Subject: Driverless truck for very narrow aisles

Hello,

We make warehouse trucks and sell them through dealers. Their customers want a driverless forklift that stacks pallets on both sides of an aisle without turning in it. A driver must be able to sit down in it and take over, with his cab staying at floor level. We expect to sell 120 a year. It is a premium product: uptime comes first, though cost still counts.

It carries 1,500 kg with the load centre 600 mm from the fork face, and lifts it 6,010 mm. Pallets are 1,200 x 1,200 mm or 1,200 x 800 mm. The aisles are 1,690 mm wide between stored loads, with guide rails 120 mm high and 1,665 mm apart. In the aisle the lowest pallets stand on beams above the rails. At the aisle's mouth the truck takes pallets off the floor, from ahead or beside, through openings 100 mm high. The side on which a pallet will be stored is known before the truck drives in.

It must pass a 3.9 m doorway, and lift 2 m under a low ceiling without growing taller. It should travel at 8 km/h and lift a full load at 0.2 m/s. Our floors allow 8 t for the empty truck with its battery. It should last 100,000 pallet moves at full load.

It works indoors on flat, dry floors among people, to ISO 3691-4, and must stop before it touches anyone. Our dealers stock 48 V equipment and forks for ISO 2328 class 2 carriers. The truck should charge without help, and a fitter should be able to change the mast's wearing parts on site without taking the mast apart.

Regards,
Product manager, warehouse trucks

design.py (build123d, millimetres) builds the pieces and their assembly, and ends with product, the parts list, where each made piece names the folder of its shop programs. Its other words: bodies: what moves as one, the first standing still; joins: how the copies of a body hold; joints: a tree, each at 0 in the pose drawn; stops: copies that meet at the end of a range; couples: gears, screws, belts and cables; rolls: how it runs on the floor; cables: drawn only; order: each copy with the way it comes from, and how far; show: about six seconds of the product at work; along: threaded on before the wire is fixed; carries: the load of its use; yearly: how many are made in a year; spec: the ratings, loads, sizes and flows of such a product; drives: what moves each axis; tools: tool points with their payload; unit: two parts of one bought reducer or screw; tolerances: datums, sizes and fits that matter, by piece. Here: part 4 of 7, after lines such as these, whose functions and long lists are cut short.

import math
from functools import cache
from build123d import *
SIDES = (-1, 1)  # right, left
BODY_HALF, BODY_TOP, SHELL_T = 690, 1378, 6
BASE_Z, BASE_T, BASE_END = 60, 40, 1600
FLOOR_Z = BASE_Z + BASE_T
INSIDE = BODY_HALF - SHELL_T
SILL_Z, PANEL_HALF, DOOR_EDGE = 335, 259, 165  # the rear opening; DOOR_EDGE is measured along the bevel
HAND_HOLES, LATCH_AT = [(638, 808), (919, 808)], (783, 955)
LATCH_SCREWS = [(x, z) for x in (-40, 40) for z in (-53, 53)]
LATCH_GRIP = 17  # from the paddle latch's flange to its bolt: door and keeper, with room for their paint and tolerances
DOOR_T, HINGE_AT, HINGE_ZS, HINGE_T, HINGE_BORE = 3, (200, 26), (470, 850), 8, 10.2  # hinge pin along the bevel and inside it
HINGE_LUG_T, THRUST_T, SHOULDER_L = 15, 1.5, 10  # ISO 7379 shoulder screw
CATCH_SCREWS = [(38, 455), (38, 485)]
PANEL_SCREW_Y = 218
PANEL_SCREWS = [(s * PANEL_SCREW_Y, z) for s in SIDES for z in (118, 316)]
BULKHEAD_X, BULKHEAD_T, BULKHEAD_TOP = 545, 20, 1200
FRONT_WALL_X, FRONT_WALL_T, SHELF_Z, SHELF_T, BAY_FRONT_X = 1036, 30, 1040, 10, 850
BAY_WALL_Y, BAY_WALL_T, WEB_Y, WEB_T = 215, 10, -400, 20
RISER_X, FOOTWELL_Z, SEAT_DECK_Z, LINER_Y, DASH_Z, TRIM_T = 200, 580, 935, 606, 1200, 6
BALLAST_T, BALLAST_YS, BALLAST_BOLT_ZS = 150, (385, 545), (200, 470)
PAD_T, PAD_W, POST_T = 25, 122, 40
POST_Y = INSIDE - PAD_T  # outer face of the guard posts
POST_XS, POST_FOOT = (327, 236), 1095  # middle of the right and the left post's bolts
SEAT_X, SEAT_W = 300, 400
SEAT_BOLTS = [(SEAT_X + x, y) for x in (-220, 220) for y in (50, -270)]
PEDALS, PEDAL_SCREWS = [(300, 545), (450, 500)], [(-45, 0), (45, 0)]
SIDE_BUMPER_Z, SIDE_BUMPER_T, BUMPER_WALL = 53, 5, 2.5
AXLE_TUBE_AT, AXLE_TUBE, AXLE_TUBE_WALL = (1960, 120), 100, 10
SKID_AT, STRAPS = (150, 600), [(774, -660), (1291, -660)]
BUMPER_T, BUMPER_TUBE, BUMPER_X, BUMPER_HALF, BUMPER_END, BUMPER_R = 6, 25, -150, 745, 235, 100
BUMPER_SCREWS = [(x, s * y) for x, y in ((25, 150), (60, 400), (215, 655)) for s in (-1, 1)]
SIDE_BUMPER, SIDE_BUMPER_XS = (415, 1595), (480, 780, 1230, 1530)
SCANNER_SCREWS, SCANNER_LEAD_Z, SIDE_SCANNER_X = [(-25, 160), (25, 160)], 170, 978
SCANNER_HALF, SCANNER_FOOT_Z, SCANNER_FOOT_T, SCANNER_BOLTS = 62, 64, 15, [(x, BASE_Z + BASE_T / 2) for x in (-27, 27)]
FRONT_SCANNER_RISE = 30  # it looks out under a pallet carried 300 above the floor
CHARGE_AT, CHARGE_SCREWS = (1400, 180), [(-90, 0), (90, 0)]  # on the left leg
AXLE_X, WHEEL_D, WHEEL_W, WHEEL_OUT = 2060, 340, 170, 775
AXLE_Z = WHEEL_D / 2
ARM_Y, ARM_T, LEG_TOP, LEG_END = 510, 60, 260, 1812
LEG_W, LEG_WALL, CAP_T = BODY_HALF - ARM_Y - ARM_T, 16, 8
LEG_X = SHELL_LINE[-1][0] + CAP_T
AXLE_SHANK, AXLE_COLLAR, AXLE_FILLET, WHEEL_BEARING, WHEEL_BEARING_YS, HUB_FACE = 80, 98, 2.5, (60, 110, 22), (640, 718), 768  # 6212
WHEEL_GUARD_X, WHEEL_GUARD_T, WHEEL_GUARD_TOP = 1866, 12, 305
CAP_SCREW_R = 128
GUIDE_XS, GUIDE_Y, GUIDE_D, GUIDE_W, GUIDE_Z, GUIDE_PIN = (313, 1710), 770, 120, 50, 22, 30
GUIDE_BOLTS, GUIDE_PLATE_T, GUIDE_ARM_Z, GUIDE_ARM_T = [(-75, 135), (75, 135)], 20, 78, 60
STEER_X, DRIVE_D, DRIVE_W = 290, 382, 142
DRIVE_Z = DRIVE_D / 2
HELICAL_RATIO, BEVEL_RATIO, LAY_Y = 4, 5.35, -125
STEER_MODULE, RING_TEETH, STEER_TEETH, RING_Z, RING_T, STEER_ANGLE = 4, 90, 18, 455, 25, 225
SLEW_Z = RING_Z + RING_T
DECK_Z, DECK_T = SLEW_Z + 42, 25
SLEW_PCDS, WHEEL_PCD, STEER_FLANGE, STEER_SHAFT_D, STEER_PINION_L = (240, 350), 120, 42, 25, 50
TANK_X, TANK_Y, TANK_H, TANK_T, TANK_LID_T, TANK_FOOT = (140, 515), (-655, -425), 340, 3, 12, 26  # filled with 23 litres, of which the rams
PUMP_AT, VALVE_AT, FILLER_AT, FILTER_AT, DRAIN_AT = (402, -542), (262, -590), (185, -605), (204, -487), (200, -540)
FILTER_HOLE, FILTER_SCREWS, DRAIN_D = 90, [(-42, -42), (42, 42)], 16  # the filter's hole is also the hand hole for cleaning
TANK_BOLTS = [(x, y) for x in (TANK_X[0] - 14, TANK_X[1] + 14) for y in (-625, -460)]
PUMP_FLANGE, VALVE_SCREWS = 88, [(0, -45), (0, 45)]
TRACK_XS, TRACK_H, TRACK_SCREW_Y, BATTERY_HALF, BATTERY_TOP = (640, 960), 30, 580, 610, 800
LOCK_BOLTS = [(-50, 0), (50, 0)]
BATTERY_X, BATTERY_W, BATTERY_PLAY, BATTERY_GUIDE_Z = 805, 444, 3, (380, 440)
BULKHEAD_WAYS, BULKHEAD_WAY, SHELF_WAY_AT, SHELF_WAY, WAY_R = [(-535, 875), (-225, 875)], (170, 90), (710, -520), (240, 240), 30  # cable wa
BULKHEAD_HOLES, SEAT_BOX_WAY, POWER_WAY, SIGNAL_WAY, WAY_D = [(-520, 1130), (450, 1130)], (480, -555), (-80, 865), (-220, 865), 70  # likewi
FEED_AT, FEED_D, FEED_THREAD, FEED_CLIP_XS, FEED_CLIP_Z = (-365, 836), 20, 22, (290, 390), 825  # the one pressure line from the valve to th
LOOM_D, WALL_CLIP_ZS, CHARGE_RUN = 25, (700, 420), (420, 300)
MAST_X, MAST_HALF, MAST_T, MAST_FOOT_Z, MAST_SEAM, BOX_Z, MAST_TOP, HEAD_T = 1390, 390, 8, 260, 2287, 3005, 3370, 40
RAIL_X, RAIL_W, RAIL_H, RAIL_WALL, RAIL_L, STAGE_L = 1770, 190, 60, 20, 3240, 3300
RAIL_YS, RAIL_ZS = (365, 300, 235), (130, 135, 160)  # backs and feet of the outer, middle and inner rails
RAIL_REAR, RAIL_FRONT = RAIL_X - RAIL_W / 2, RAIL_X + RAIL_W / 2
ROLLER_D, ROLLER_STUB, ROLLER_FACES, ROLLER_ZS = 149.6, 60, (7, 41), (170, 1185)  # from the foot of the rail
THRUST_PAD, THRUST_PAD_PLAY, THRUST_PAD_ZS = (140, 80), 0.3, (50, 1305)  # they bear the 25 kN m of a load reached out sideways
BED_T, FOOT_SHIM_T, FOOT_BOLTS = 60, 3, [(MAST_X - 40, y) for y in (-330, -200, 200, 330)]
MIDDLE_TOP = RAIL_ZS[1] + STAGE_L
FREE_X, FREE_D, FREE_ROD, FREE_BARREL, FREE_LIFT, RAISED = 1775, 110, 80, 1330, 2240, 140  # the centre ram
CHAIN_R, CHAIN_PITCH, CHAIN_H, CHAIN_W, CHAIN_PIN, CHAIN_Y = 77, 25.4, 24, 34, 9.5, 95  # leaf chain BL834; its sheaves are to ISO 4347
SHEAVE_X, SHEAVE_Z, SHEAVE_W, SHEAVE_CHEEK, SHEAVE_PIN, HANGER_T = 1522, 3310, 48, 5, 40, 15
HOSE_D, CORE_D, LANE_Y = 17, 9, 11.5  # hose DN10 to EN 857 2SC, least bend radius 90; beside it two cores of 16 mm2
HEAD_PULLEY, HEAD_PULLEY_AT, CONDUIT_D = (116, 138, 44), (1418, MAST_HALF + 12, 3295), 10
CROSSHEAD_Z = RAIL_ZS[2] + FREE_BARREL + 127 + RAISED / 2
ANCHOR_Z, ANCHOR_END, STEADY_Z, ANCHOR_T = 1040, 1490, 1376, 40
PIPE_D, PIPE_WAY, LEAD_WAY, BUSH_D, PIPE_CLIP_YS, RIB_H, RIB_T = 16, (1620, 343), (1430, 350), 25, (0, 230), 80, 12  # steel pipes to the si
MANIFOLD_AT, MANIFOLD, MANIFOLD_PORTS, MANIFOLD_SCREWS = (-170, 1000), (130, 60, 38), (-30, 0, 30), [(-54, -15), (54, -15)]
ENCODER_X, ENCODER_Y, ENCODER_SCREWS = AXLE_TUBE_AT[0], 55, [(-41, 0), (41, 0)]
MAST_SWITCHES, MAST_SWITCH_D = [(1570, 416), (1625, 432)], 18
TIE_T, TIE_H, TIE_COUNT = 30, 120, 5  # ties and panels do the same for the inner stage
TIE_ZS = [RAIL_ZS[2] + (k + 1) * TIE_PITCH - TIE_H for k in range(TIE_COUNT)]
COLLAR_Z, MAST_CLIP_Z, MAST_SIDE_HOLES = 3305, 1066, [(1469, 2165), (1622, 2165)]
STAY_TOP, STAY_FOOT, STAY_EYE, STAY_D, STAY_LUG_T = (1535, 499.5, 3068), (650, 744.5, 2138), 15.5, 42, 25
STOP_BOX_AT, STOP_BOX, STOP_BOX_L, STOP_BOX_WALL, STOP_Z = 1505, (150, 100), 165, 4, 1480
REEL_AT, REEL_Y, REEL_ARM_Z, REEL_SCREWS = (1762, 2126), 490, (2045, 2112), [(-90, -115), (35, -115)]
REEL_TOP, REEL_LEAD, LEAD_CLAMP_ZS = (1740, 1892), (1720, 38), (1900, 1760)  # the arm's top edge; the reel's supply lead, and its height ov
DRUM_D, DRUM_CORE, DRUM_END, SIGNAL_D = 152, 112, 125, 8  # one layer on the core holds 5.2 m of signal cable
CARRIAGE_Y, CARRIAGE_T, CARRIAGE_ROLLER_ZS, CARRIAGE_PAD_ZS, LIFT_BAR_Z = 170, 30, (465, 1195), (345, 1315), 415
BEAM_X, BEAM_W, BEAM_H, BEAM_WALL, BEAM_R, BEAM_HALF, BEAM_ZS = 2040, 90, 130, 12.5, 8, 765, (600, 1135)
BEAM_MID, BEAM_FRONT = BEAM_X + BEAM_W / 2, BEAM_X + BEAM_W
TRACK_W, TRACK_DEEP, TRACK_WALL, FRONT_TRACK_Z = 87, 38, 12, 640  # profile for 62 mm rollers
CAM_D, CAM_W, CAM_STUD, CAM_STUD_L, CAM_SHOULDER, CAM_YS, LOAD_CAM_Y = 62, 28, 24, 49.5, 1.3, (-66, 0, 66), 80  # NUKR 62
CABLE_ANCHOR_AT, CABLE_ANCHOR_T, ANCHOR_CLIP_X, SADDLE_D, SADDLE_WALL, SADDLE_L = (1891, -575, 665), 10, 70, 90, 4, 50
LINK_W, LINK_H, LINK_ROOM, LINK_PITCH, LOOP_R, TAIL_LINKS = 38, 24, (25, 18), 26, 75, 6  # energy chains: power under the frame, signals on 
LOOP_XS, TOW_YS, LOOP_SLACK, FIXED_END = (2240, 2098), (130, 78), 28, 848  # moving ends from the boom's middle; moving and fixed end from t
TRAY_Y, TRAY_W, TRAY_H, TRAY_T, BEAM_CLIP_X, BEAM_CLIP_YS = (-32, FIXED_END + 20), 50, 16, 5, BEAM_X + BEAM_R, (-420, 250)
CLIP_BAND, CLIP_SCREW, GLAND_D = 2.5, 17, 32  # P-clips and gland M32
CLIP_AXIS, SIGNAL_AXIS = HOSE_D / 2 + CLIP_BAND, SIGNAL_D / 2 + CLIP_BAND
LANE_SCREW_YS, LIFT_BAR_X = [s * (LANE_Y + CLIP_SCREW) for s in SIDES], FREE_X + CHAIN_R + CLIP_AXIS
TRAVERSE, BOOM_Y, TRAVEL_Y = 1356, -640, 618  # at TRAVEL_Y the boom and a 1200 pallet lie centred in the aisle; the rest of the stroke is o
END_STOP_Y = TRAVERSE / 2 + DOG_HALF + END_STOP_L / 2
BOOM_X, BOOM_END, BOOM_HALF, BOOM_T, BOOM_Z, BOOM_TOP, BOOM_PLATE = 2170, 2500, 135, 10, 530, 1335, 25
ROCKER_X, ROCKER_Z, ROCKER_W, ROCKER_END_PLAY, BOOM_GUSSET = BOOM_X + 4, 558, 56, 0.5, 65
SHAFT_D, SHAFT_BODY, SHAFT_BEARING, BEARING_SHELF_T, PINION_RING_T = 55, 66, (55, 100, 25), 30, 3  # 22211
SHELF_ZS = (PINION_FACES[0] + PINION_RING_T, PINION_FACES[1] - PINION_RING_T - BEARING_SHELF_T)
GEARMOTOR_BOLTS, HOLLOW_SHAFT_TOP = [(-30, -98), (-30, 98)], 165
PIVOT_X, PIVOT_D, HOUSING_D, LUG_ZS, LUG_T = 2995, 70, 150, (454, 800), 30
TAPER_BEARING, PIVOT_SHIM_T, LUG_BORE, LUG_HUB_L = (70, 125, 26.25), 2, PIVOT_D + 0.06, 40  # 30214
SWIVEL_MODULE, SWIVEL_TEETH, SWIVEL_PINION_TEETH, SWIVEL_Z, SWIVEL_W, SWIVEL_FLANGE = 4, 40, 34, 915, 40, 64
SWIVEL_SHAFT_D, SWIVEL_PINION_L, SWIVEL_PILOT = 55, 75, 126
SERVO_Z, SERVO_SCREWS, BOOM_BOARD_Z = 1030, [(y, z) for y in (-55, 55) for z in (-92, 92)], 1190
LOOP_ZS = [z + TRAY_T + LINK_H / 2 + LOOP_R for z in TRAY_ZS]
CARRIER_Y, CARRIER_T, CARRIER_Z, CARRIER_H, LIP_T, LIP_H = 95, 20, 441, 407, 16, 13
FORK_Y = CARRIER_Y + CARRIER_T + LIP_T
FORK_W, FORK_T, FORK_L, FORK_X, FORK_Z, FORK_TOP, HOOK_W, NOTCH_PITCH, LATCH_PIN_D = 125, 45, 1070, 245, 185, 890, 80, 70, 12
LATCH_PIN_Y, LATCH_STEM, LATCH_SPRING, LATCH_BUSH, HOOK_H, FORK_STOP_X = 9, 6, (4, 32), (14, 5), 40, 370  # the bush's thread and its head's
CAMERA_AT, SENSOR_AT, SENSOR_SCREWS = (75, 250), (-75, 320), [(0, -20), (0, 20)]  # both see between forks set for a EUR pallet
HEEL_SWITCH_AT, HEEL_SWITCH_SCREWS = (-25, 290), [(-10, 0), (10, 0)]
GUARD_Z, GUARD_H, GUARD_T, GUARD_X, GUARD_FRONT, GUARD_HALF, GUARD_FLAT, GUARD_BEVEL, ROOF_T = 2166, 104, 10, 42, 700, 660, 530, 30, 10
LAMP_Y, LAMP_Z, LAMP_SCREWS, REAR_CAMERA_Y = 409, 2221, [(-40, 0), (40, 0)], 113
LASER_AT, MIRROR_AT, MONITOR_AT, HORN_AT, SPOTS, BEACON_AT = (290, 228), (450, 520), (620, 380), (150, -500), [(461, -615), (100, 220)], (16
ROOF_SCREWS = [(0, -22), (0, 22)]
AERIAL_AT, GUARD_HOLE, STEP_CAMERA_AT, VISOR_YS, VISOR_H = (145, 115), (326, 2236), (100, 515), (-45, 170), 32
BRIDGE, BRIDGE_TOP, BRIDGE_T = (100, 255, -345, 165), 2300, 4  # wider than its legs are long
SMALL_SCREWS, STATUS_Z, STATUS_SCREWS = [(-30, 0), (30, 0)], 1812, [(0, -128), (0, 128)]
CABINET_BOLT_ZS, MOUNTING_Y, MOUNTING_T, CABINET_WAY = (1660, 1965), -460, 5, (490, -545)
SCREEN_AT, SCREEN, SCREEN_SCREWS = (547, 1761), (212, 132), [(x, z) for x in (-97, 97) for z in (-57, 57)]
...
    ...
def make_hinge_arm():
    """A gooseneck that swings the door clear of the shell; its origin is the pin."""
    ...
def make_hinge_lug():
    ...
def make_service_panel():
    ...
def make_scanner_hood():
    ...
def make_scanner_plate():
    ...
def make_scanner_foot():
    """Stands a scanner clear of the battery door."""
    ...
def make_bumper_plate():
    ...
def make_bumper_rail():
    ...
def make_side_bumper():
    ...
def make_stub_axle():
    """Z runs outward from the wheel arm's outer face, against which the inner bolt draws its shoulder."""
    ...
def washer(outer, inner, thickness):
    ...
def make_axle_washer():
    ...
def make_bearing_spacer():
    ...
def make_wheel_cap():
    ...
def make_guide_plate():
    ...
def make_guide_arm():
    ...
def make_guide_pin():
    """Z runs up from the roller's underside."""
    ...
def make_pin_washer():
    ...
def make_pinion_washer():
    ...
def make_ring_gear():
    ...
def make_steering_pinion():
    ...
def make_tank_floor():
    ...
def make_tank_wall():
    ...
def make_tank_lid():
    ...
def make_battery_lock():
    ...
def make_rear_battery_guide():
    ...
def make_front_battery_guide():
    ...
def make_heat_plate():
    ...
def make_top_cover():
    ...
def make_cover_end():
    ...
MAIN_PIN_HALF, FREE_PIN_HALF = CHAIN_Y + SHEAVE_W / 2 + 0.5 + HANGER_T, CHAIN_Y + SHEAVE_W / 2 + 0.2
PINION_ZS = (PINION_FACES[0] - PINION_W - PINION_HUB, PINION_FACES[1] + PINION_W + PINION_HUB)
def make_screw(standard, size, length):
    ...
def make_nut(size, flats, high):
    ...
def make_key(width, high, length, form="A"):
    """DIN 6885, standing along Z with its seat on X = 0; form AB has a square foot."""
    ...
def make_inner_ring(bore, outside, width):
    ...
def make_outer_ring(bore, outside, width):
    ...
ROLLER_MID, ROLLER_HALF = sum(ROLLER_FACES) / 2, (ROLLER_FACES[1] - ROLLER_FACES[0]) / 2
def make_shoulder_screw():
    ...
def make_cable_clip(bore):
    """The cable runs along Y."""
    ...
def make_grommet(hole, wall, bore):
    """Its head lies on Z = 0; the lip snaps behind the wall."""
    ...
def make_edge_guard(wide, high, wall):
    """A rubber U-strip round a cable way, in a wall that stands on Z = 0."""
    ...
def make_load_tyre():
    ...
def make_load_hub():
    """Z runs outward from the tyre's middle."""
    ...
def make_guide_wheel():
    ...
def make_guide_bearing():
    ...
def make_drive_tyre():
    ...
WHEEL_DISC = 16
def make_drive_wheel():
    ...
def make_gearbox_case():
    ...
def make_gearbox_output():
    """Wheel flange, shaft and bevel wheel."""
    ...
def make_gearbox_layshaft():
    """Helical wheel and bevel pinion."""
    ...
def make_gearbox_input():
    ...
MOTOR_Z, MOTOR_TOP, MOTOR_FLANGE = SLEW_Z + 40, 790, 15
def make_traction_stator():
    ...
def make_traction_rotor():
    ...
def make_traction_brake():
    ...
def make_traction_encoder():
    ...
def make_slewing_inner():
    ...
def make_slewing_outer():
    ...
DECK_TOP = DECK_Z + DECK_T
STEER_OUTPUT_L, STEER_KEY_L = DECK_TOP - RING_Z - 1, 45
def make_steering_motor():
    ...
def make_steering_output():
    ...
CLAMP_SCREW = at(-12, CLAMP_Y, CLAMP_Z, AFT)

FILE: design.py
def make_traverse_output():
    """Hollow shaft with its clamping ring."""
    low = SHAFT_BEARING[2] - BEARING_SHELF_T
    with BuildPart() as part:
        turned((SHAFT_D, low), (SHAFT_BODY, low), (SHAFT_BODY, 2), (75, 2), (75, 140.2), (106, 140.2), (106, HOLLOW_SHAFT_TOP), (SHAFT_D, HOLLOW_SHAFT_TOP))
        block(-1, 1, 0, 60, 120, HOLLOW_SHAFT_TOP, mode=CUT)
        for diameter, start, end in ((17, 0, 40), (CLEAR[10], -12, 0), (10, -50, -12)):
            rod(diameter, start, end, CLAMP_SCREW, CUT)
    return part.part


# Hydraulics and supply
def make_pump_unit():
    foot = 10 - TANK_H - TANK_LID_T
    with BuildPart() as part:
        block(-42, 42, -40, 40, -130, -8, 18)
        turned((0, -130), (28, -130), (28, foot + 20), (100, foot + 20), (100, foot, 5), (0, foot))
        block(-102, 102, -102, 102, 0, 14, 14)
        turned((0, -8), (119.5, -8), (119.5, 0), (130, 0), (130, 90), (148, 110), (148, 130), (215, 150), (215, 440, 10), (120, 440), (120, 465, 5), (0, 465))
        bores(square_of(PUMP_FLANGE), CLEAR[10], 0, 14)
    return part.part


def make_valve():
    with BuildPart() as part:
        block(-30, 30, -55, 55, 0, 15, 4)
        block(-30, 30, -34, 34, 15, 100)
        rods([(0, -17), (0, 17)], 32, 100, 165)
        bores(VALVE_SCREWS, CLEAR[8], 0, 15)
    return part.part


FEED_L = FRONT_WALL_X + FRONT_WALL_T - BULKHEAD_X


def make_feed_pipe():
    """Z runs forward from the bulkhead's rear face."""
    with BuildPart() as part:
        turned((14, -32), (FEED_THREAD, -32), (FEED_THREAD, 30), (18, 34), (18, FEED_L - 44), (FEED_THREAD, FEED_L - 40), (FEED_THREAD, FEED_L + 30), (14, FEED_L + 30))
        hexagon(30, FEED_L, FEED_L + 12)
        bores([UP], 14, FEED_L, FEED_L + 12)
    return part.part


def make_manifold():
    """The inlet is in its face, the three outlets below."""
    wide, high, thick = MANIFOLD
    with BuildPart() as part:
        block(-wide / 2, wide / 2, -high / 2, high / 2, 0, thick, 3)
        bores([UP], 14, thick / 2 - 8, thick)
        bores([at(0, 0, thick / 2, FORE)], 13, MANIFOLD_PORTS[0] - 8, MANIFOLD_PORTS[2] + 8)
        bores([at(x, 0, thick / 2, RIGHT) for x in MANIFOLD_PORTS], 11, 0, high / 2)
        bores(MANIFOLD_SCREWS, CLEAR[8], 0, thick)
    return part.part


def make_filler():
    with BuildPart() as part:
        turned((0, -120), (38, -120), (38, 0), (66, 0), (66, 4), (42, 4), (42, 55, 6), (0, 55))
        bores(circle_of(54, 2, 90), CLEAR[5], 0, 4)
    return part.part


def make_return_filter():
    """Its bowl lets the oil out under the lowest level, far from the strainer."""
    with BuildPart() as part:
        turned((0, -290), (26, -290), (26, -150), (70, -150, 8), (70, -8), (FILTER_HOLE - 1, -8), (FILTER_HOLE - 1, 0), (104, 0), (104, 15), (80, 15), (80, 62, 6), (0, 62))
        hexagon(24, 62, 74)
        rods(FILTER_SCREWS, 24, 0, 15)
        bores(FILTER_SCREWS, CLEAR[8], 0, 15)
    return part.part


def make_drain_plug():
    with BuildPart() as part:
        turned((0, -9), (DRAIN_D, -9), (DRAIN_D, 0), (22, 0), (22, 3), (0, 3))
        hexagon(17, 3, 9)
    return part.part


def make_roller_track():
    with BuildPart() as part:
        block(-30, 30, -BATTERY_HALF, BATTERY_HALF, 0, 22)
        block(-25, 25, -BATTERY_HALF, BATTERY_HALF, 5, 22, mode=CUT)
        rods([at(0, y, TRACK_H - 12, FORE) for y in range(-520, 521, 130)], 24, -26, 26)
        bores([(0, s * TRACK_SCREW_Y) for s in SIDES], CLEAR[10], 0, 5)
    return part.part


def make_battery():
    high = BATTERY_TOP - FLOOR_Z - TRACK_H
    with BuildPart() as part:
        block(-BATTERY_W / 2, BATTERY_W / 2, -BATTERY_HALF, BATTERY_HALF, 0, high, 8)
        block(-200, 200, -420, BATTERY_HALF - 25, high - 6, high, 10, CUT)
        block(-150, -30, -560, -470, high, high + 45, 6)
        block(70, 150, -540, -470, high, high + 45, 6)
        for s in SIDES:
            block(-60, 60, s * BATTERY_HALF, s * (BATTERY_HALF - 20), high - 120, high - 70, mode=CUT)
    return part.part


def make_charge_contacts():
    with BuildPart() as part:
        block(-105, 105, -50, 50, 0, 6, 8)
        block(-75, 75, -50, 50, 6, 30, 6)
        for y in (-24, 24):
            block(-65, 65, y - 14, y + 14, 30, 34, 4)
        bores(CHARGE_SCREWS, CLEAR[8], 0, 6)
    return part.part


def power_unit(high, terminals):
    with BuildPart() as part:
        block(-106, 106, -75, 75, 0, 8, 6)
        block(-85, 85, -72, 72, 8, high, 10)
        rods([(-60, 24 * (k - (terminals - 1) / 2)) for k in range(terminals)], 16, high, high + 14)
        block(30, 70, -30, 30, high, high + 12, 3)
        bores(POWER_SCREWS, CLEAR[6], 0, 8)
    return part.part


def make_inverter():
    return power_unit(75, 5)


def make_steering_drive():
    return power_unit(50, 5)


def make_contactor():
    with BuildPart() as part:
        block(-106, 106, -75, 75, 0, 8, 6)
        block(-80, 0, -45, 45, 8, 89, 6)
        block(20, 55, -70, 70, 8, 45, 4)
        block(65, 85, -70, 70, 8, 45)
        bores(POWER_SCREWS, CLEAR[6], 0, 8)
    return part.part


def make_servo_drive():
    with BuildPart() as part:
        block(-65, 65, -100, 100, 0, 4, 4)
        block(-65, 65, -84, 84, 4, 70, 5)
        with Locations((0, 0, 70)):
            with GridLocations(14, 0, 8, 1):
                Box(6, 140, 16, mode=CUT)
        bores(SERVO_SCREWS, CLEAR[5], 0, 4)
    return part.part


def module(wide, high):
    with BuildPart() as part:
        block(-103, 103, -20, 20, 0, 3, 4)
        block(-87, 87, -wide / 2, wide / 2, 0, high, 4)
        block(-70, 70, -wide / 2, 14 - wide / 2, high - 18, high, mode=CUT)
        bores(MODULE_SCREWS, CLEAR[5], 0, 3)
    return part.part


def make_computer():
    return module(125, 70)


def make_safety_controller():
    return module(100, 90)


def make_converter():
    return module(110, 55)


# Controls, lamps and sensors; each stands on Z = 0
def make_stop_body():
    with BuildPart() as part:
        turned((0, -13), (22, -13), (22, 0), (29.5, 0), (29.5, 11, 1.2), (18.3, 11), (18.3, 5), (0, 5))
    return part.part


def make_stop_head():
    with BuildPart() as part:
        turned((0, 5), (18, 5), (18, 20), (40, 20, 1.5), (40, 39, 9.5), (0, 39))
    return part.part


def make_stop_contacts():
    with BuildPart() as part:
        block(-14.5, 14.5, -14.5, 14.5, -19, -2, 2)
        block(-10, 10, -19, 19, -47, -19, 2)
        bores([UP], 22, -14, 0)
    return part.part


def make_push_button():
    with BuildPart() as part:
        turned((0, -30), (18, -30), (18, -14), (22, -14), (22, 0), (29, 0), (29, 6, 2), (20, 6), (20, 9, 1.5), (0, 9))
    return part.part


def make_key_switch():
    with BuildPart() as part:
        add(make_push_button())
        block(-1.2, 1.2, -5, 5, 2, 9, mode=CUT)
    return part.part


def make_mast_switch():
    """Senses the middle head while the main lift is down."""
    with BuildPart() as part:
        rod(MAST_SWITCH_D, -HEAD_T - 10, MIDDLE_TOP - MAST_TOP - HEAD_T - 4)
        hexagon(24, 0, 4)
    return part.part


def make_screen():
    wide, high = SCREEN
    with BuildPart() as part:
        block(-wide / 2, wide / 2, -high / 2, high / 2, 0, 9, 4)
        block(19 - wide / 2, wide / 2 - 19, 19 - high / 2, high / 2 - 19, -35, 0, 4)
        block(8 - wide / 2, wide / 2 - 46, 10 - high / 2, high / 2 - 10, 8, 9, 2, CUT)
        rods([(wide / 2 - 30, 22 * (k - 2.5)) for k in range(6)], 12, 9, 11)
        bores(SCREEN_SCREWS, 4, 0, 7)
    return part.part


def make_cabinet_latch():
    with BuildPart() as part:
        block(-19, 19, -48, 48, 0, 6, 5)
        block(-10, 10, -15, 40, 3, 6, 3, CUT)
        turned((0, -POST_T - 10), (6, -POST_T - 10), (6, 2 - POST_T), (13.5, 2 - POST_T), (13.5, 0), (0, 0))
    return part.part


def make_paddle_latch():
    with BuildPart() as part:
        block(-47, 47, -61, 61, 0, 3, 8)
        block(-33, 33, -36, 40, -26, 0, 5)
        block(-12, 12, 40, 56, -26, -LATCH_GRIP)
        block(-26, 26, -32, -5, -16, 3, 4, CUT)
        rod(20, 3, 5, Pos(0, 18))
        bores(LATCH_SCREWS, CLEAR[4], 0, 3)
    return part.part


def make_door_catch():
    with BuildPart() as part:
        block(DOOR_T, 46, 445, 495, 0, 12)
        bores(CATCH_SCREWS, CLEAR[4], 0, 12)
    return part.part


def make_scanner():
    with BuildPart() as part:
        block(-48, 48, -10, 26, 0, 88, 4)
        turned((0, 0), (76, 0), (76, 12), (60, 48, 4), (0, 48), place=at(0, 0, 46, RIGHT))
        bores([(x, 0) for x, _ in SCANNER_SCREWS], 5, 0, 10)
    return part.part


def make_guard_lamp():
    with BuildPart() as part:
        block(-84, 84, -25, 25, 0, 22, 22)
        fillet(part.edges().group_by(Axis.Z)[-1], 8)
        bores(LAMP_SCREWS, 5, 0, 10)
    return part.part


def make_status_light():
    with BuildPart() as part:
        block(-6, 6, -136, 136, 0, 2, 5)
        block(-6, 6, -117, 117, 2, 6, 5)
        bores(STATUS_SCREWS, CLEAR[4], 0, 2)
    return part.part


def make_rear_camera():
    with BuildPart() as part:
        block(-38, 38, -18, 18, 0, 3, 5)
        block(-23, 23, -24, 24, 3, 55, 8)
        rod(30, 55, 66)
        bores(SMALL_SCREWS, CLEAR[4], 0, 3)
    return part.part


def make_beacon():
    with BuildPart() as part:
        turned((0, 0), (74, 0), (74, 3), (48, 3), (46, 48, 20), (0, 48))
        bores(SMALL_SCREWS, CLEAR[4], 0, 3)
    return part.part


def make_aerial():
    with BuildPart() as part:
        turned((0, 0), (74, 0), (74, 3), (50, 3), (48, 24, 6), (0, 24))
        bores(SMALL_SCREWS, CLEAR[4], 0, 3)
    return part.part


def roof_foot(high):
    block(-18, 18, -32, 32, 0, high, 8)


def make_laser():
    with BuildPart() as part:
        turned((0, 0), (120, 0), (120, 30), (128, 34), (128, 98, 6), (100, 98), (100, 108, 3), (0, 108))
        bores(ROOF_SCREWS, 5, 0, 12)
    return part.part


def make_mirror():
    with BuildPart() as part:
        roof_foot(14)
        rod(16, 14, 125)
        prism(RIGHT, [(-85, 112, 20), (110, 112, 20), (85, 247, 20), (-110, 247, 20)], -12, 12)
        bores(ROOF_SCREWS, 5, 0, 12)
    return part.part


def make_monitor():
    with BuildPart() as part:
        roof_foot(14)
        prism(AFT, [(-165, 14, 10), (165, 14, 10), (165, 146, 10), (-165, 146, 10)], -20, 22)
        prism(AFT, [(-145, 26, 3), (145, 26, 3), (145, 124, 3), (-145, 124, 3)], 19, 22, CUT)
        rods([at(0, 40 * k, 135, AFT) for k in range(-2, 3)], 10, 22, 24)
        bores(ROOF_SCREWS, 5, 0, 12)
    return part.part


def make_horn():
    with BuildPart() as part:
        block(-35, 35, -70, 70, 0, 35, 6)
        for s in SIDES:
            turned((0, 35), (56, 35), (56, 88, 14), (0, 88), place=Pos(0, s * 36))
        bores(ROOF_SCREWS, 5, 0, 12)
    return part.part


def make_spot_lamp():
    with BuildPart() as part:
        roof_foot(14)
        rod(18, 14, 135)
        turned((0, -30), (70, -30, 24), (70, 30, 3), (58, 30), (58, 27), (0, 27), place=at(0, 0, 158, AFT))
        bores(ROOF_SCREWS, 5, 0, 12)
    return part.part


def sensor(wide, high, deep):
    """Its lens looks back through the plate that it is screwed to."""
    with BuildPart() as part:
        block(-wide / 2, wide / 2, -high / 2 - 10, high / 2 - 10, 0, deep, 6)
        rod(22, -6, 0)
        bores(SENSOR_SCREWS, 5, 0, 10)
    return part.part


def make_pallet_camera():
    return sensor(110, 110, 70)


def make_pallet_sensor():
    return sensor(44, 96, 45)


def make_heel_switch():
    with BuildPart() as part:
        block(-21, 21, -42, 86, 0, 20, 8)
        block(-5, 5, 25, 60, 17, 20, 4, CUT)
        block(-7, 7, -88, -42, 4, 10)
        turned((0, 10), (32, 10, 1), (32, 20, 1), (10, 20), (10, 22), (0, 22), place=Pos(0, -88))
        bores(HEEL_SWITCH_SCREWS, CLEAR[4], 0, 20)
    return part.part


def make_latch_pin():
    """Captive between its nose and its knob; Z runs up from the carrier's lip."""
    seat, top = LATCH_SPRING[0], HOOK_H + LATCH_BUSH[1]
    with BuildPart() as part:
        turned((0, -9), (LATCH_PIN_D - 1, -9), (LATCH_PIN_D, -8.5), (LATCH_PIN_D, seat), (LATCH_STEM, seat), (LATCH_STEM, top), (17, top), (17, top + 8), (8, top + 8), (8, top + 14),
               (26, top + 16), (26, top + 28, 4), (0, top + 28))
    return part.part


def make_latch_spring():
    """Wire 1.2, ten coils, 37 long when free: it presses with 20 N."""
    return washer(11, 8.6, LATCH_SPRING[1] - LATCH_SPRING[0])


def make_latch_bush():
    """It screws into the hook, and is the spring's upper seat."""
    with BuildPart() as part:
        rod(LATCH_BUSH[0], LATCH_SPRING[1], HOOK_H)
        hexagon(17, HOOK_H, HOOK_H + LATCH_BUSH[1])
        bores([UP], LATCH_STEM + 0.2, 0, HOOK_H + LATCH_BUSH[1])
    return part.part


def make_height_encoder():
    with BuildPart() as part:
        block(-50, 50, -45, 45, 0, 4, 5)
        block(-32, 32, -45, 45, 4, 90, 8)
        rod(58, 45, 90, at(0, 0, 48, LEFT))
        bores(ENCODER_SCREWS, CLEAR[6], 0, 4)
    return part.part


def make_reel_base():
    with BuildPart() as part:
        prism(UP, [(-105, -132, 8), (50, -132, 8), (50, 40, 30), (-50, 40, 30), (-105, -95, 8)], 0, 5)
        block(-76, 22, -146, -80, 5, 80, 8)
        turned((0, 5), (40, 5), (40, 8), (30, 8), (30, DRUM_END), (38, DRUM_END), (38, DRUM_END + 4), (0, DRUM_END + 4))
        bores(REEL_SCREWS, CLEAR[8], 0, 5)
    return part.part


def make_reel_drum():
    with BuildPart() as part:
        turned((30.1, 8.1), (DRUM_D, 8.1), (DRUM_D, 10), (DRUM_CORE, 10), (DRUM_CORE, DRUM_END - 2), (DRUM_D, DRUM_END - 2), (DRUM_D, DRUM_END - 0.1), (30.1, DRUM_END - 0.1))
    return part.part


def make_earthing_chain():
    with BuildPart() as part:
        block(-10, 32, -10, 10, 0, 2, 3)
        with BuildSketch(Plane.XZ):
            with Locations((22, 16.5), (22, 43.9)):
                SlotOverall(32, 17, rotation=90)
                SlotOverall(22, 7, rotation=90, mode=CUT)
        extrude(amount=2.5, both=True)
        bores([UP], CLEAR[8], 0, 2)
    return part.part


def make_pedal():
    with BuildPart() as part:
        block(-53, 53, -55, 55, 0, 4, 6)
        prism(FORE, [(-55, 4), (55, 4), (55, 48, 6), (-55, 20, 4)], -36, 36)
        bores(PEDAL_SCREWS, CLEAR[6], 0, 4)
    return part.part


def make_levers():
    with BuildPart() as part:
        block(-45, 45, -75, 75, 0, 24, 14)
        for y in (-48, -16, 16, 48):
            turned((0, 24), (22, 24), (10, 38), (10, 52), (18, 56), (18, 72, 6), (0, 72), place=Pos(0, y))
        bores(LEVER_SCREWS, 5, 0, 10)
    return part.part


def make_display():
    with BuildPart() as part:
        block(-85, 85, -42, 42, 0, 12, 12)
        block(-72, 25, -28, 28, 10, 12, 3, CUT)
        rods([(55, -16), (55, 16)], 16, 12, 15)
        bores(DISPLAY_SCREWS, 4, 0, 8)
    return part.part


def make_steering_sensor():
    with BuildPart() as part:
        turned((0, 0), (76, 0), (70, 55, 6), (20, 55), (20, 75), (0, 75))
        bores(ROOF_SCREWS, 5, 0, 12)
    return part.part


def make_hand_wheel():
    with BuildPart() as part:
        turned((20.1, 55.1), (50, 55.1), (150, 72, 4), (150, 92, 9), (118, 92, 5), (112, 84), (0, 84), (0, 75.1), (20.1, 75.1))
        turned((0, 84), (16, 84), (16, 98), (42, 104, 4), (42, 128, 14), (0, 128), place=Pos(-40, -25))
    return part.part


# Seat, about the middle of its width, from the foot of its base; it faces +Y
CUSHION_Z = 84


def make_seat_frame():
    half = SEAT_W / 2
    with BuildPart() as part:
        block(-half - 34, half + 34, -300, 80, 0, 5, 10)
        for k in range(3):
            block(10 - half, half - 10, -330, 115, 5 + 26 * k, 19 + 26 * k, 20)
        block(20 - half, half - 20, -320, 105, 5, CUSHION_Z, 16)
        block(-half - 6, half + 6, -335, -150, CUSHION_Z - 6, CUSHION_Z)
        for s in SIDES:
            prism(cross(s * (half + 3)), [(-135, CUSHION_Z, 20), (-335, CUSHION_Z), (-335, 270, 30), (-270, 270, 25), (-235, 195, 40), (-135, 160, 25)], -3, 3)
            rods([at(s * (half + 6), y, z, FORE) for y, z in ((-175, 125), (-300, 225))], 26, -4, 4)
        bores([(x - SEAT_X, y) for x, y in SEAT_BOLTS], CLEAR[8], 0, 5)
    return part.part


def make_seat_cushion():
    with BuildPart() as part:
        block(-SEAT_W / 2, SEAT_W / 2, -420, 142, CUSHION_Z, 195, 35)
        fillet(part.edges().group_by(Axis.Z)[-1], 18)
    return part.part


def make_seat_back():
    """Lofted through rows of height, half width, bolster's front, middle's front and back."""
    rows = [(200, 196, -285, -320, -425), (260, 200, -258, -312, -434), (350, 200, -226, -305, -436), (440, 200, -198, -312, -436), (520, 200, -196, -328, -436),
            (580, 196, -262, -345, -436), (640, 186, -335, -362, -436), (690, 172, -368, -378, -435), (718, 150, -392, -396, -428)]
    sections = []
    for z, half, bolster, middle, back in rows:
        right = [(0.5 * half, middle), (0.72 * half, (middle + bolster) / 2), (0.88 * half, bolster), (0.99 * half, 0.7 * bolster + 0.3 * back), (0.98 * half, 0.25 * bolster + 0.75 * back), (0.8 * half, back + 1)]
        points = [(0, middle), *right, (0, back), *[(-x, y) for x, y in reversed(right)]]
        sections.append(Face(Wire([Edge.make_spline([Vector(x, y, z) for x, y in points], periodic=True)])))
    with BuildPart() as part:
        loft(sections)
        block(-SEAT_W / 2, SEAT_W / 2, -330, -290, 215, 255)
        block(-SEAT_W / 2, SEAT_W / 2, -500, 0, 0, 800, mode=Mode.INTERSECT)
    return part.part


# Where the pieces stand
def outward(x, y, z):
    """On both sides of the truck, facing out."""
    return [at(x, s * y, z, OUT[s]) for s in SIDES]

def inward(x, y, z):
    return [at(x, s * y, z, IN[s]) for s in SIDES]


def faces_of(points, y):
    return [at(x, s * y, z, OUT[s]) for s in SIDES for x, z in points]


def across(x, y, z, way=UP):
    return [at(x, s * y, z, way) for s in SIDES]


def rail_places(stage):
    return [at(RAIL_X, s * RAIL_YS[stage], RAIL_ZS[stage], Rot(0, 0, 90 + 90 * s)) for s in SIDES]


def guide_places(on_stages, on_carriage):
    """Four each on the middle stage, the inner stage and the carriage."""
    return [place for k in (1, 2) for place in faces_of([(RAIL_X, RAIL_ZS[k] + z) for z in on_stages], RAIL_YS[k])] + faces_of([(RAIL_X, z) for z in on_carriage], CARRIAGE_Y)


def on(frames, points, z=0, way=UP):
    return [place for frame in frames for place in spots(frame, points, z, way)]


def along(frames, *zs, way=UP):
    return [frame * Pos(0, 0, z) * way for frame in frames for z in zs]


def bolt(size, length):
    return make_screw("ISO4017", size, length)


def cap_screw(size, length):
    return make_screw("ISO4762", size, length)


def dome_screw(size, length):
    return make_screw("ISO7380", size, length)


def sunk_screw(size, length):
    return make_screw("ISO10642", size, length)


def many(piece, places):
    return [place * piece for place in places]


HALF_TURN, QUARTER_TURN = Rot(0, 0, 180), Rot(0, 0, 90)
LEG_Y, LEG_Z = BODY_HALF - LEG_W / 2, (FLOOR_Z + LEG_TOP) / 2
AXLES = outward(AXLE_X, 0, AXLE_Z)
WHEEL_END = WHEEL_BEARING_YS[1] + WHEEL_BEARING[2]
GUIDES = [at(x, s * GUIDE_Y, 0, Rot(0, 0, 90 + 90 * s)) for s in SIDES for x in GUIDE_XS]
GUIDE_TOP = GUIDE_ARM_Z + GUIDE_ARM_T
HINGES = along([BEVEL_PLAN * Pos(*HINGE_AT)], *HINGE_ZS)
LATCHES = outward(LATCH_AT[0], BODY_HALF, LATCH_AT[1])
DRIVE_AXLE = STEER * at(0, 0, DRIVE_Z, LEFT)
TANK = at(sum(TANK_X) / 2, sum(TANK_Y) / 2, FLOOR_Z + TRIM_T)
TANK_TOP = FLOOR_Z + TRIM_T + TANK_H + TANK_LID_T
LOCKS = across(BATTERY_X, BATTERY_HALF + 25, FLOOR_Z)
HEAT_TOP = SHELF_Z + SHELF_T + HEAT_T
POWER_UNITS = [at(POWER_X, y, HEAT_TOP) for y in POWER_YS]
SEAT = at(SEAT_X, 0, SEAT_DECK_Z)
HAND_WHEEL = at(*HAND_WHEEL_AT, DASH_Z)
POSTS = [at(POST_XS[0], POST_T - POST_Y, 0, RIGHT), at(POST_XS[1], POST_Y, 0, RIGHT)]
LAMPS = across(GUARD_X, LAMP_Y, LAMP_Z, AFT)
REAR_CAMERA, STEP_CAMERA = at(GUARD_X, REAR_CAMERA_Y, LAMP_Z, AFT), at(*STEP_CAMERA_AT, GUARD_Z, DOWN) * QUARTER_TURN
BEACON, AERIAL = spots(level(BRIDGE_TOP), [BEACON_AT, AERIAL_AT], 0, QUARTER_TURN)
ROOF_TOP = GUARD_Z + ROOF_T
DOOR_FACE, MOUNTING_FACE = side(-POST_Y), side(MOUNTING_Y - MOUNTING_T)
STOP_BOXES = outward(STOP_BOX_AT, MAST_HALF, STOP_Z)
STOPS = [at(POST_XS[0], -POST_Y - 2, STOP_Z, RIGHT), *along(STOP_BOXES, STOP_BOX_L + 7), COVER_FACE * Pos(*DRIVER_STOP_AT, 2)]
SCANNER_FEET = outward(SIDE_SCANNER_X, BODY_HALF + SIDE_BUMPER_T, 0) + [at(AXLE_TUBE_AT[0] + AXLE_TUBE / 2, 0, FRONT_SCANNER_RISE, FORE)]
SCANNER_FACES = [AFT, *along(SCANNER_FEET, SCANNER_FOOT_T + SHELL_T)]  # rear, right, left, front
CHARGER = at(CHARGE_AT[0], BODY_HALF, CHARGE_AT[1], LEFT)
BUTTON_PLACES = spots(POD_FACE, POD_BUTTONS) + spots(DOOR_FACE, BUTTONS)
BOARDS = [MOUNTING_FACE * Pos(*CABINET_BOARD_AT), BOOM * at(BOOM_END, 0, BOOM_BOARD_Z, FORE)]
REEL = at(REEL_AT[0], -REEL_Y - 10, REEL_AT[1], RIGHT)
HEAD_PULLEY_PLACE = at(*HEAD_PULLEY_AT, LEFT) * level(HEAD_PULLEY[2] / 2)
MAIN_PIN, CROSSHEAD = at(SHEAVE_X, 0, SHEAVE_Z, LEFT), at(FREE_X, 0, CROSSHEAD_Z, LEFT)
SHEAVES = along([MAIN_PIN, CROSSHEAD], -CHAIN_Y, CHAIN_Y)
ROLLER_STUBS, THRUST_PADS = guide_places(ROLLER_ZS, CARRIAGE_ROLLER_ZS), guide_places(THRUST_PAD_ZS, CARRIAGE_PAD_ZS)
MAST_ROLLERS = along(ROLLER_STUBS, ROLLER_MID)
MANIFOLD_PLACE = at(MAST_X, *MANIFOLD_AT, AFT)
LEAD_CLAMPS = [at(REEL_LEAD[0], -REEL_Y - 10, z, RIGHT) for z in LEAD_CLAMP_ZS]
PIN_ENDS = outward(SHEAVE_X, MAIN_PIN_HALF, SHEAVE_Z) + outward(FREE_X, FREE_PIN_HALF, CROSSHEAD_Z) + along([HEAD_PULLEY_PLACE], HEAD_PULLEY[2] / 2 + 0.5)
SHAFT_ENDS = [SHAFT * at(0, 0, PINION_ZS[0], DOWN), SHAFT * level(PINION_ZS[1])]
SWIVEL_END = SWIVEL_MOTOR * level(SWIVEL_Z + SWIVEL_PINION_L)
KEYED_ENDS = [SHAFT_TURNED * level(PINION_ZS[0] + 1), SHAFT_TURNED * at(0, 0, PINION_ZS[1] - 1, DOWN)]
ANCHORS = [place for x, z in ((SHEAVE_X - CHAIN_R, ANCHOR_Z), (SHEAVE_X + CHAIN_R, RAIL_ZS[2]), (FREE_X - CHAIN_R, STEADY_Z + ANCHOR_T), (FREE_X + CHAIN_R, LIFT_BAR_Z + ANCHOR_T))
           for place in across(x, CHAIN_Y, z)]
STAY_EYES = [at(x, s * y, z, OUT[s]) for s in SIDES for x, y, z in (STAY_FOOT, STAY_TOP)]
FRAME_TOP = BEAM_ZS[1] + BEAM_H
CAMS = [BOOM * at(BEAM_MID, y, z, turn) for z, turn in ((BOOM_TOP - BOOM_PLATE, UP), (BOOM_Z + BOOM_PLATE, DOWN)) for y in CAM_YS] + [BOOM * place for place in across(ROCKER_X, LOAD_CAM_Y, FRONT_TRACK_Z, FORE)]
ROCKER_PIVOT = BOOM * at(ROCKER_X, 0, ROCKER_Z, FORE)
CAM_ROLLERS = along(CAMS, -CAM_SHOULDER - CAM_W / 2)
TRACKS = [at(BEAM_MID, 0, FRAME_TOP, RIGHT), at(BEAM_MID, 0, BEAM_ZS[0], RIGHT) * HALF_TURN, at(BEAM_FRONT, 0, FRONT_TRACK_Z, RIGHT) * Rot(0, 0, -90)]
END_STOPS = across(BEAM_MID, END_STOP_Y, BEAM_ZS[1], DOWN)
LOOPS = [Pos(x, BOOM_Y + y - LOOP_SLACK, z) for x, y, z in zip(LOOP_XS, TOW_YS, LOOP_ZS)]
CHAIN_BRACKETS = [*[loop * Pos(0, FIXED_END, -LOOP_R - LINK_H / 2) for loop in LOOPS], LOOPS[0] * at(0, LOOP_SLACK, LOOP_R + LINK_H / 2, DOWN), LOOPS[1] * Pos(0, LOOP_SLACK, LOOP_R - LINK_H / 2)]
CABLE_ANCHOR, TIE_CLIP_Z = at(*CABLE_ANCHOR_AT, RIGHT), TIE_ZS[0] + TIE_H / 2
WALL_FACE = cross(FRONT_WALL_X + FRONT_WALL_T)
WALL_CLIPS = spots(WALL_FACE, [(SIGNAL_WAY[0], z) for z in WALL_CLIP_ZS])
LOOM_CLIPS = spots(WALL_FACE, [(POWER_WAY[0], z) for z in WALL_CLIP_ZS]) + spots(WALL_FACE, [CHARGE_RUN], 0, QUARTER_TURN)
FEED_CLIPS = [at(x, WEB_Y, FEED_CLIP_Z, LEFT) * Rot(0, 0, -90) for x in FEED_CLIP_XS]
PIPE_X, PIPE_Z = ANCHOR_END - RIB_T / 2 - CLIP_SCREW, ANCHOR_Z - ANCHOR_T - RIB_H - CLIP_AXIS
CLIPS = [*[at(PIPE_X, y, PIPE_Z + CLIP_AXIS, DOWN) for y in PIPE_CLIP_YS], at(LIFT_BAR_X, 0, LIFT_BAR_Z + ANCHOR_T / 2, AFT),
         *[face * turn * Pos(LANE_Y, 0) for face in (at(MAST_X + MAST_T, 0, MAST_CLIP_Z, FORE), at(RAIL_REAR - TIE_T, 0, TIE_CLIP_Z, AFT)) for turn in (UP, HALF_TURN)], *WALL_CLIPS]
SIGNAL_CLIPS = [CABLE_ANCHOR * at(ANCHOR_CLIP_X, 0, CABLE_ANCHOR_T, Rot(0, 0, -90)), *[at(BEAM_CLIP_X, y, BEAM_ZS[0] + BEAM_H) for y in BEAM_CLIP_YS]]
ENCODERS = across(ENCODER_X, ENCODER_Y, AXLE_TUBE_AT[1] + AXLE_TUBE / 2, QUARTER_TURN)
SHELVES = [SHAFT * level(SHELF_ZS[0]), SHAFT * at(0, 0, SHELF_ZS[1] + BEARING_SHELF_T, DOWN)]
TAPERS = [PIVOT * at(0, 0, LUG_ZS[0] + LUG_T + PIVOT_SHIM_T + TAPER_BEARING[2], DOWN), PIVOT * level(LUG_ZS[1] - TAPER_BEARING[2])]
CARRIER_BACK, CARRIER_TOP = PIVOT * side(CARRIER_Y), CARRIER_Z + CARRIER_H
FORK_SIDES = [PIVOT * cross(-FORK_X - FORK_W / 2), PIVOT * cross(FORK_X + FORK_W / 2)]
FORK_LATCHES = [PIVOT * at(s * FORK_X, FORK_Y - LATCH_PIN_Y, CARRIER_TOP) for s in SIDES]
HEAVY_WASHERS = [PIVOT * level(SWIVEL_Z + SWIVEL_W), *inward(AXLE_X, ARM_Y, AXLE_Z)]

if __name__ == "__main__":
    assembly = Compound(children=[
        level(BASE_Z) * make_base_plate(),  # Base plate-1
        cross(BULKHEAD_X) * make_bulkhead(),  # Bulkhead-1
        cross(FRONT_WALL_X) * make_front_wall(),  # Front wall-1
        cross(BULKHEAD_X + BULKHEAD_T) * make_rear_battery_guide(),  # Rear battery guide-1
        at(FRONT_WALL_X, 0, 0, AFT) * make_front_battery_guide(),  # Front battery guide-1
        cross(BULKHEAD_X + BULKHEAD_T) * make_cable_duct(),  # Cable duct-1
        level(SHELF_Z) * make_battery_shelf(),  # Battery shelf-1
        *many(make_edge_guard(*BULKHEAD_WAY, BULKHEAD_T), spots(cross(BULKHEAD_X), BULKHEAD_WAYS)),  # Bulkhead edge guard
        at(*SHELF_WAY_AT, SHELF_Z + SHELF_T, DOWN) * make_edge_guard(*SHELF_WAY, SHELF_T),  # Shelf edge guard-1
        *many(make_grommet(WAY_D, BULKHEAD_T, 56), spots(cross(BULKHEAD_X), BULKHEAD_HOLES, BULKHEAD_T)),  # Bulkhead grommet
        *many(make_grommet(WAY_D, FRONT_WALL_T, 56), spots(WALL_FACE, [POWER_WAY, SIGNAL_WAY])),  # Wall grommet
        at(BULKHEAD_X, *FEED_AT, FORE) * make_feed_pipe(),  # Feed pipe-1
        at(BULKHEAD_X, *FEED_AT, AFT) * make_nut(FEED_THREAD, 30, 8),  # Feed pipe nut-1
        *many(make_cable_clip(FEED_D), FEED_CLIPS),  # Hose clip
        *many(make_cable_clip(LOOM_D), LOOM_CLIPS),  # Loom clip
        cross(BAY_FRONT_X) * make_bay_front(),  # Bay front-1
        *many(make_latch_keeper(), both_sides(INSIDE - 10, 10)),  # Latch keeper
        side(BAY_WALL_Y + BAY_WALL_T) * make_bay_wall(),  # Bay wall-1
        side(WEB_Y) * make_deck_web(),  # Deck web-1
        level(DECK_Z) * make_drive_deck(),  # Drive deck-1
        cross(RISER_X) * make_riser(),  # Riser-1
        level(SILL_Z - TRIM_T) * make_step(),  # Step-1
        level(FOOTWELL_Z - TRIM_T) * make_footwell_floor(),  # Footwell floor-1
        side(LINER_Y + TRIM_T) * make_liner(),  # Liner-1
        level(DASH_Z - 8) * make_dash_shelf(),  # Dash shelf-1
        *many(make_panel_post(), [at(SHELL_T + 20, -PANEL_SCREW_Y, 0, AFT), at(SHELL_T, PANEL_SCREW_Y, 0, FORE)]),  # Panel post
        *many(make_post_pad(), [at(POST_XS[0], -POST_Y, 0, RIGHT), at(POST_XS[1], INSIDE, 0, RIGHT)]),  # Post pad
        *many(make_guide_pad(), on(both_sides(POST_Y, PAD_T), [(GUIDE_XS[0], 0)])),  # Guide pad
        *many(make_ballast(), [side(y) for y in BALLAST_YS]),  # Ballast
        *many(bolt(20, 50), spots(cross(BULKHEAD_X), [(y - BALLAST_T / 2, z) for y in BALLAST_YS for z in BALLAST_BOLT_ZS], BULKHEAD_T)),  # Ballast bolt
        *many(make_wheel_arm(), both_sides(ARM_Y, ARM_T)),  # Wheel arm
        *many(make_wheel_guard(), [at(WHEEL_GUARD_X + WHEEL_GUARD_T, -ARM_Y - ARM_T, 0, AFT), at(WHEEL_GUARD_X, ARM_Y + ARM_T, 0, FORE)]),  # Wheel guard
        at(LEG_X, -LEG_Y, LEG_Z, FORE) * make_right_leg(),  # Right leg-1
        at(LEG_X, LEG_Y, LEG_Z, FORE) * make_left_leg(),  # Left leg-1
        *many(make_leg_cap(), across(LEG_END, LEG_Y, LEG_Z, FORE) + across(LEG_X, LEG_Y, LEG_Z, AFT)),  # Leg cap
        cross(FOOT_BOLTS[0][0] - BED_T / 2) * make_mast_bed(),  # Mast bed-1
        at(AXLE_TUBE_AT[0], -ARM_Y, AXLE_TUBE_AT[1], LEFT) * make_axle_tube(),  # Axle tube-1
        *many(make_skid(), across(*SKID_AT, BASE_Z, DOWN)),  # Skid
        make_right_shell(),  # Right shell-1
        make_left_shell(),  # Left shell-1
        *many(make_hinge_lug(), along(HINGES, -THRUST_T - HINGE_LUG_T)),  # Hinge lug
        make_rear_door(),  # Rear door-1
        *many(make_hinge_arm(), HINGES),  # Hinge arm
        *many(washer(20, HINGE_BORE, THRUST_T), along(HINGES, -THRUST_T)),  # Hinge washer
        *many(make_shoulder_screw(), along(HINGES, -THRUST_T)),  # Hinge screw
        side(BAY_WALL_Y) * make_door_catch(),  # Door catch-1
        *many(cap_screw(4, 20), spots(side(BAY_WALL_Y), CATCH_SCREWS, 12)),  # Catch screw
        *many(make_battery_door(), both_sides(INSIDE, SHELL_T)),  # Battery door
        *many(make_paddle_latch(), LATCHES),  # Paddle latch
        *many(dome_screw(4, 8), on(LATCHES, LATCH_SCREWS, 3)),  # Latch screw
        *many(make_scanner_foot(), SCANNER_FEET),  # Scanner foot
        *many(make_scanner_plate(), along(SCANNER_FEET, SCANNER_FOOT_T)),  # Scanner plate
        *many(cap_screw(8, 40), on(SCANNER_FACES[1:], SCANNER_BOLTS)),  # Scanner bolt
        cross(0) * make_service_panel(),  # Service panel-1
        *many(make_scanner_hood(), SCANNER_FACES),  # Scanner hood
        *many(make_scanner(), on(SCANNER_FACES, [(0, SCANNER_SCREWS[0][1])])),  # Safety scanner
        *many(cap_screw(5, 12), on(SCANNER_FACES, SCANNER_SCREWS, -SHELL_T, DOWN)),  # Scanner screw
        CHARGER * make_charge_contacts(),  # Charge contacts-1
        *many(cap_screw(8, 20), spots(CHARGER, CHARGE_SCREWS, 6)),  # Charge screw
        *many(dome_screw(6, 16), spots(AFT, PANEL_SCREWS)),  # Panel screw
        level(BASE_Z - BUMPER_T) * make_bumper_plate(),  # Bumper plate-1
        level(BASE_Z - BUMPER_T / 2) * make_bumper_rail(),  # Bumper rail-1
        *many(bolt(8, 20), spots(level(BASE_Z - BUMPER_T), BUMPER_SCREWS, 0, DOWN)),  # Bumper bolt
        *many(make_side_bumper(), [at(SIDE_BUMPER[1], -BODY_HALF, SIDE_BUMPER_Z, AFT), at(SIDE_BUMPER[0], BODY_HALF, SIDE_BUMPER_Z, FORE)]),  # Side bumper
        *many(dome_screw(8, 20), faces_of([(x, BASE_Z + BASE_T / 2) for x in SIDE_BUMPER_XS], BODY_HALF + SIDE_BUMPER_T)),  # Side bumper screw
        *many(make_earthing_chain(), spots(level(BASE_Z), STRAPS, 0, DOWN)),  # Earthing chain
        *many(bolt(8, 16), spots(level(BASE_Z - 2), STRAPS, 0, DOWN)),  # Earthing bolt

        *many(make_stub_axle(), along(AXLES, ARM_Y + ARM_T)),  # Stub axle
        *many(make_axle_washer(), SHAFT_ENDS + along(AXLES, WHEEL_END) + [SWIVEL_END]),  # Axle washer

        *many(bolt(16, 35), along(SHAFT_ENDS + along(AXLES, WHEEL_END) + [SWIVEL_END], 8)),  # Axle bolt
        *many(make_inner_ring(*WHEEL_BEARING), along(AXLES, *WHEEL_BEARING_YS)),  # Wheel bearing inner
        *many(make_outer_ring(*WHEEL_BEARING), along(AXLES, *WHEEL_BEARING_YS)),  # Wheel bearing outer
        *many(make_bearing_spacer(), along(AXLES, WHEEL_BEARING_YS[0] + WHEEL_BEARING[2])),  # Bearing spacer
        *many(make_load_hub(), along(AXLES, WHEEL_OUT - WHEEL_W / 2)),  # Load wheel hub
        *many(make_load_tyre(), along(AXLES, WHEEL_OUT - WHEEL_W / 2)),  # Load wheel tyre
        *many(make_wheel_cap(), along(AXLES, HUB_FACE)),  # Wheel cap
        *many(dome_screw(5, 12), on(AXLES, circle_of(2 * CAP_SCREW_R, 5, 54), HUB_FACE + 3)),  # Wheel cap screw
        *many(make_guide_plate(), on(both_sides(BODY_HALF, GUIDE_PLATE_T), [(x, 0) for x in GUIDE_XS])),  # Guide plate
        *many(make_guide_arm(), along(GUIDES, GUIDE_ARM_Z)),  # Guide arm
        *many(make_guide_pin(), along(GUIDES, GUIDE_Z)),  # Guide pin
        *many(make_guide_bearing(), along(GUIDES, GUIDE_Z + 4)),  # Guide roller bearing
        *many(make_guide_wheel(), along(GUIDES, GUIDE_Z)),  # Guide roller
        *many(bolt(16, 45), faces_of(shifted(GUIDE_BOLTS, *[(x, 0) for x in GUIDE_XS]), BODY_HALF + GUIDE_PLATE_T)),  # Guide bolt
        *many(make_pin_washer(), along(GUIDES, GUIDE_TOP) + PIN_ENDS),  # Pin washer
        *many(bolt(12, 25), along(along(GUIDES, GUIDE_TOP) + PIN_ENDS, 6)),  # Pin bolt

        STEER * make_gearbox_case(),  # Gearbox case-1
        DRIVE_AXLE * make_gearbox_output(),  # Gearbox output-1
        STEER * Pos(0, LAY_Y) * make_gearbox_layshaft(),  # Gearbox layshaft-1
        STEER * make_gearbox_input(),  # Gearbox input-1
        DRIVE_AXLE * make_drive_wheel(),  # Drive wheel-1
        DRIVE_AXLE * make_drive_tyre(),  # Drive tyre-1
        *many(bolt(12, 35), spots(DRIVE_AXLE, circle_of(WHEEL_PCD, 7), WHEEL_DISC - DRIVE_W / 2)),  # Wheel bolt
        STEER * level(RING_Z) * make_ring_gear(),  # Ring gear-1
        STEER * level(SLEW_Z) * make_slewing_inner(),  # Slewing ring inner-1
        STEER * level(SLEW_Z) * make_slewing_outer(),  # Slewing ring outer-1
        STEER * make_traction_stator(),  # Traction stator-1
        STEER * make_traction_rotor(),  # Traction rotor-1
        STEER * level(MOTOR_TOP) * make_traction_brake(),  # Traction brake-1
        STEER * level(MOTOR_TOP + 66) * make_traction_encoder(),  # Traction encoder-1
        *many(cap_screw(12, 100), spots(STEER, circle_of(SLEW_PCDS[0], 8, 22.5), MOTOR_Z + MOTOR_FLANGE)),  # Drive unit screw
        *many(cap_screw(12, 50), spots(STEER, circle_of(SLEW_PCDS[1], 8, 22.5), DECK_TOP)),  # Slewing ring screw
        STEER_MOTOR * level(DECK_TOP) * make_steering_motor(),  # Steering motor-1
        STEER_SHAFT * level(DECK_TOP) * make_steering_output(),  # Steering output-1
        STEER_SHAFT * at(STEER_KEYSEAT, 0, RING_Z + 3) * make_key(8, 7, STEER_KEY_L),  # Steering key-1
        STEER_SHAFT * level(RING_Z) * make_steering_pinion(),  # Steering pinion-1
        STEER_SHAFT * at(0, 0, RING_Z, DOWN) * make_pinion_washer(),  # Pinion washer-1
        STEER_SHAFT * at(0, 0, RING_Z - 4, DOWN) * bolt(8, 20),  # Pinion bolt-1
        *many(cap_screw(8, 30), spots(STEER_MOTOR, square_of(STEER_FLANGE), DECK_TOP + 12)),  # Gearmotor screw

        level(FLOOR_Z) * make_tank_floor(),  # Tank floor-1
        *many(make_tank_wall(), [TANK, TANK * HALF_TURN]),  # Tank wall
        level(TANK_TOP - TANK_LID_T) * make_tank_lid(),  # Tank lid-1
        *many(cap_screw(10, 25), spots(level(FLOOR_Z + TRIM_T), TANK_BOLTS) + spots(level(TANK_TOP + 14), shifted(square_of(PUMP_FLANGE), PUMP_AT))),  # Tank screw
        at(*PUMP_AT, TANK_TOP) * make_pump_unit(),  # Pump unit-1
        at(*VALVE_AT, TANK_TOP) * make_valve(),  # Lift valve-1
        at(*FILTER_AT, TANK_TOP) * make_return_filter(),  # Return filter-1
        *many(cap_screw(8, 25), spots(level(TANK_TOP + 15), shifted(VALVE_SCREWS, VALVE_AT) + shifted(FILTER_SCREWS, FILTER_AT))),  # Valve screw
        at(*DRAIN_AT, FLOOR_Z, DOWN) * make_drain_plug(),  # Drain plug-1
        at(*FILLER_AT, TANK_TOP) * make_filler(),  # Filler-1
        *many(cap_screw(5, 12), spots(at(*FILLER_AT, TANK_TOP + 4), circle_of(54, 2, 90))),  # Filler screw
        *many(make_roller_track(), [at(x, 0, FLOOR_Z) for x in TRACK_XS]),  # Roller track
        *many(cap_screw(10, 20), [place for x in TRACK_XS for place in across(x, TRACK_SCREW_Y, FLOOR_Z + 5)]),  # Track screw
        at(BATTERY_X, 0, FLOOR_Z + TRACK_H) * make_battery(),  # Battery-1
        *many(make_battery_lock(), LOCKS),  # Battery lock
        *many(bolt(12, 80), on(LOCKS, LOCK_BOLTS, 60)),  # Lock bolt
        level(HEAT_TOP - HEAT_T) * make_heat_plate(),  # Heat plate-1
        *many(cap_screw(8, 20), spots(level(HEAT_TOP), HEAT_SCREWS)),  # Heat plate screw
        POWER_UNITS[0] * make_contactor(),  # Main contactor-1
        *many(make_inverter(), POWER_UNITS[1:3]),  # Inverter
        POWER_UNITS[3] * make_steering_drive(),  # Steering drive-1
        *many(cap_screw(6, 16), on(POWER_UNITS, POWER_SCREWS, 8)),  # Inverter screw
        make_top_cover(),  # Top cover-1
        make_cover_end(),  # Cover end-1
        *many(washer(12, 6.4, 1.6), spots(level(BULKHEAD_TOP + COVER_WALL), COVER_SCREWS)),  # Top cover washer
        *many(dome_screw(6, 12), spots(level(BULKHEAD_TOP + COVER_WALL + 1.6), COVER_SCREWS)),  # Top cover screw
        COVER_FACE * Pos(*LEVER_AT) * make_levers(),  # Lever unit-1
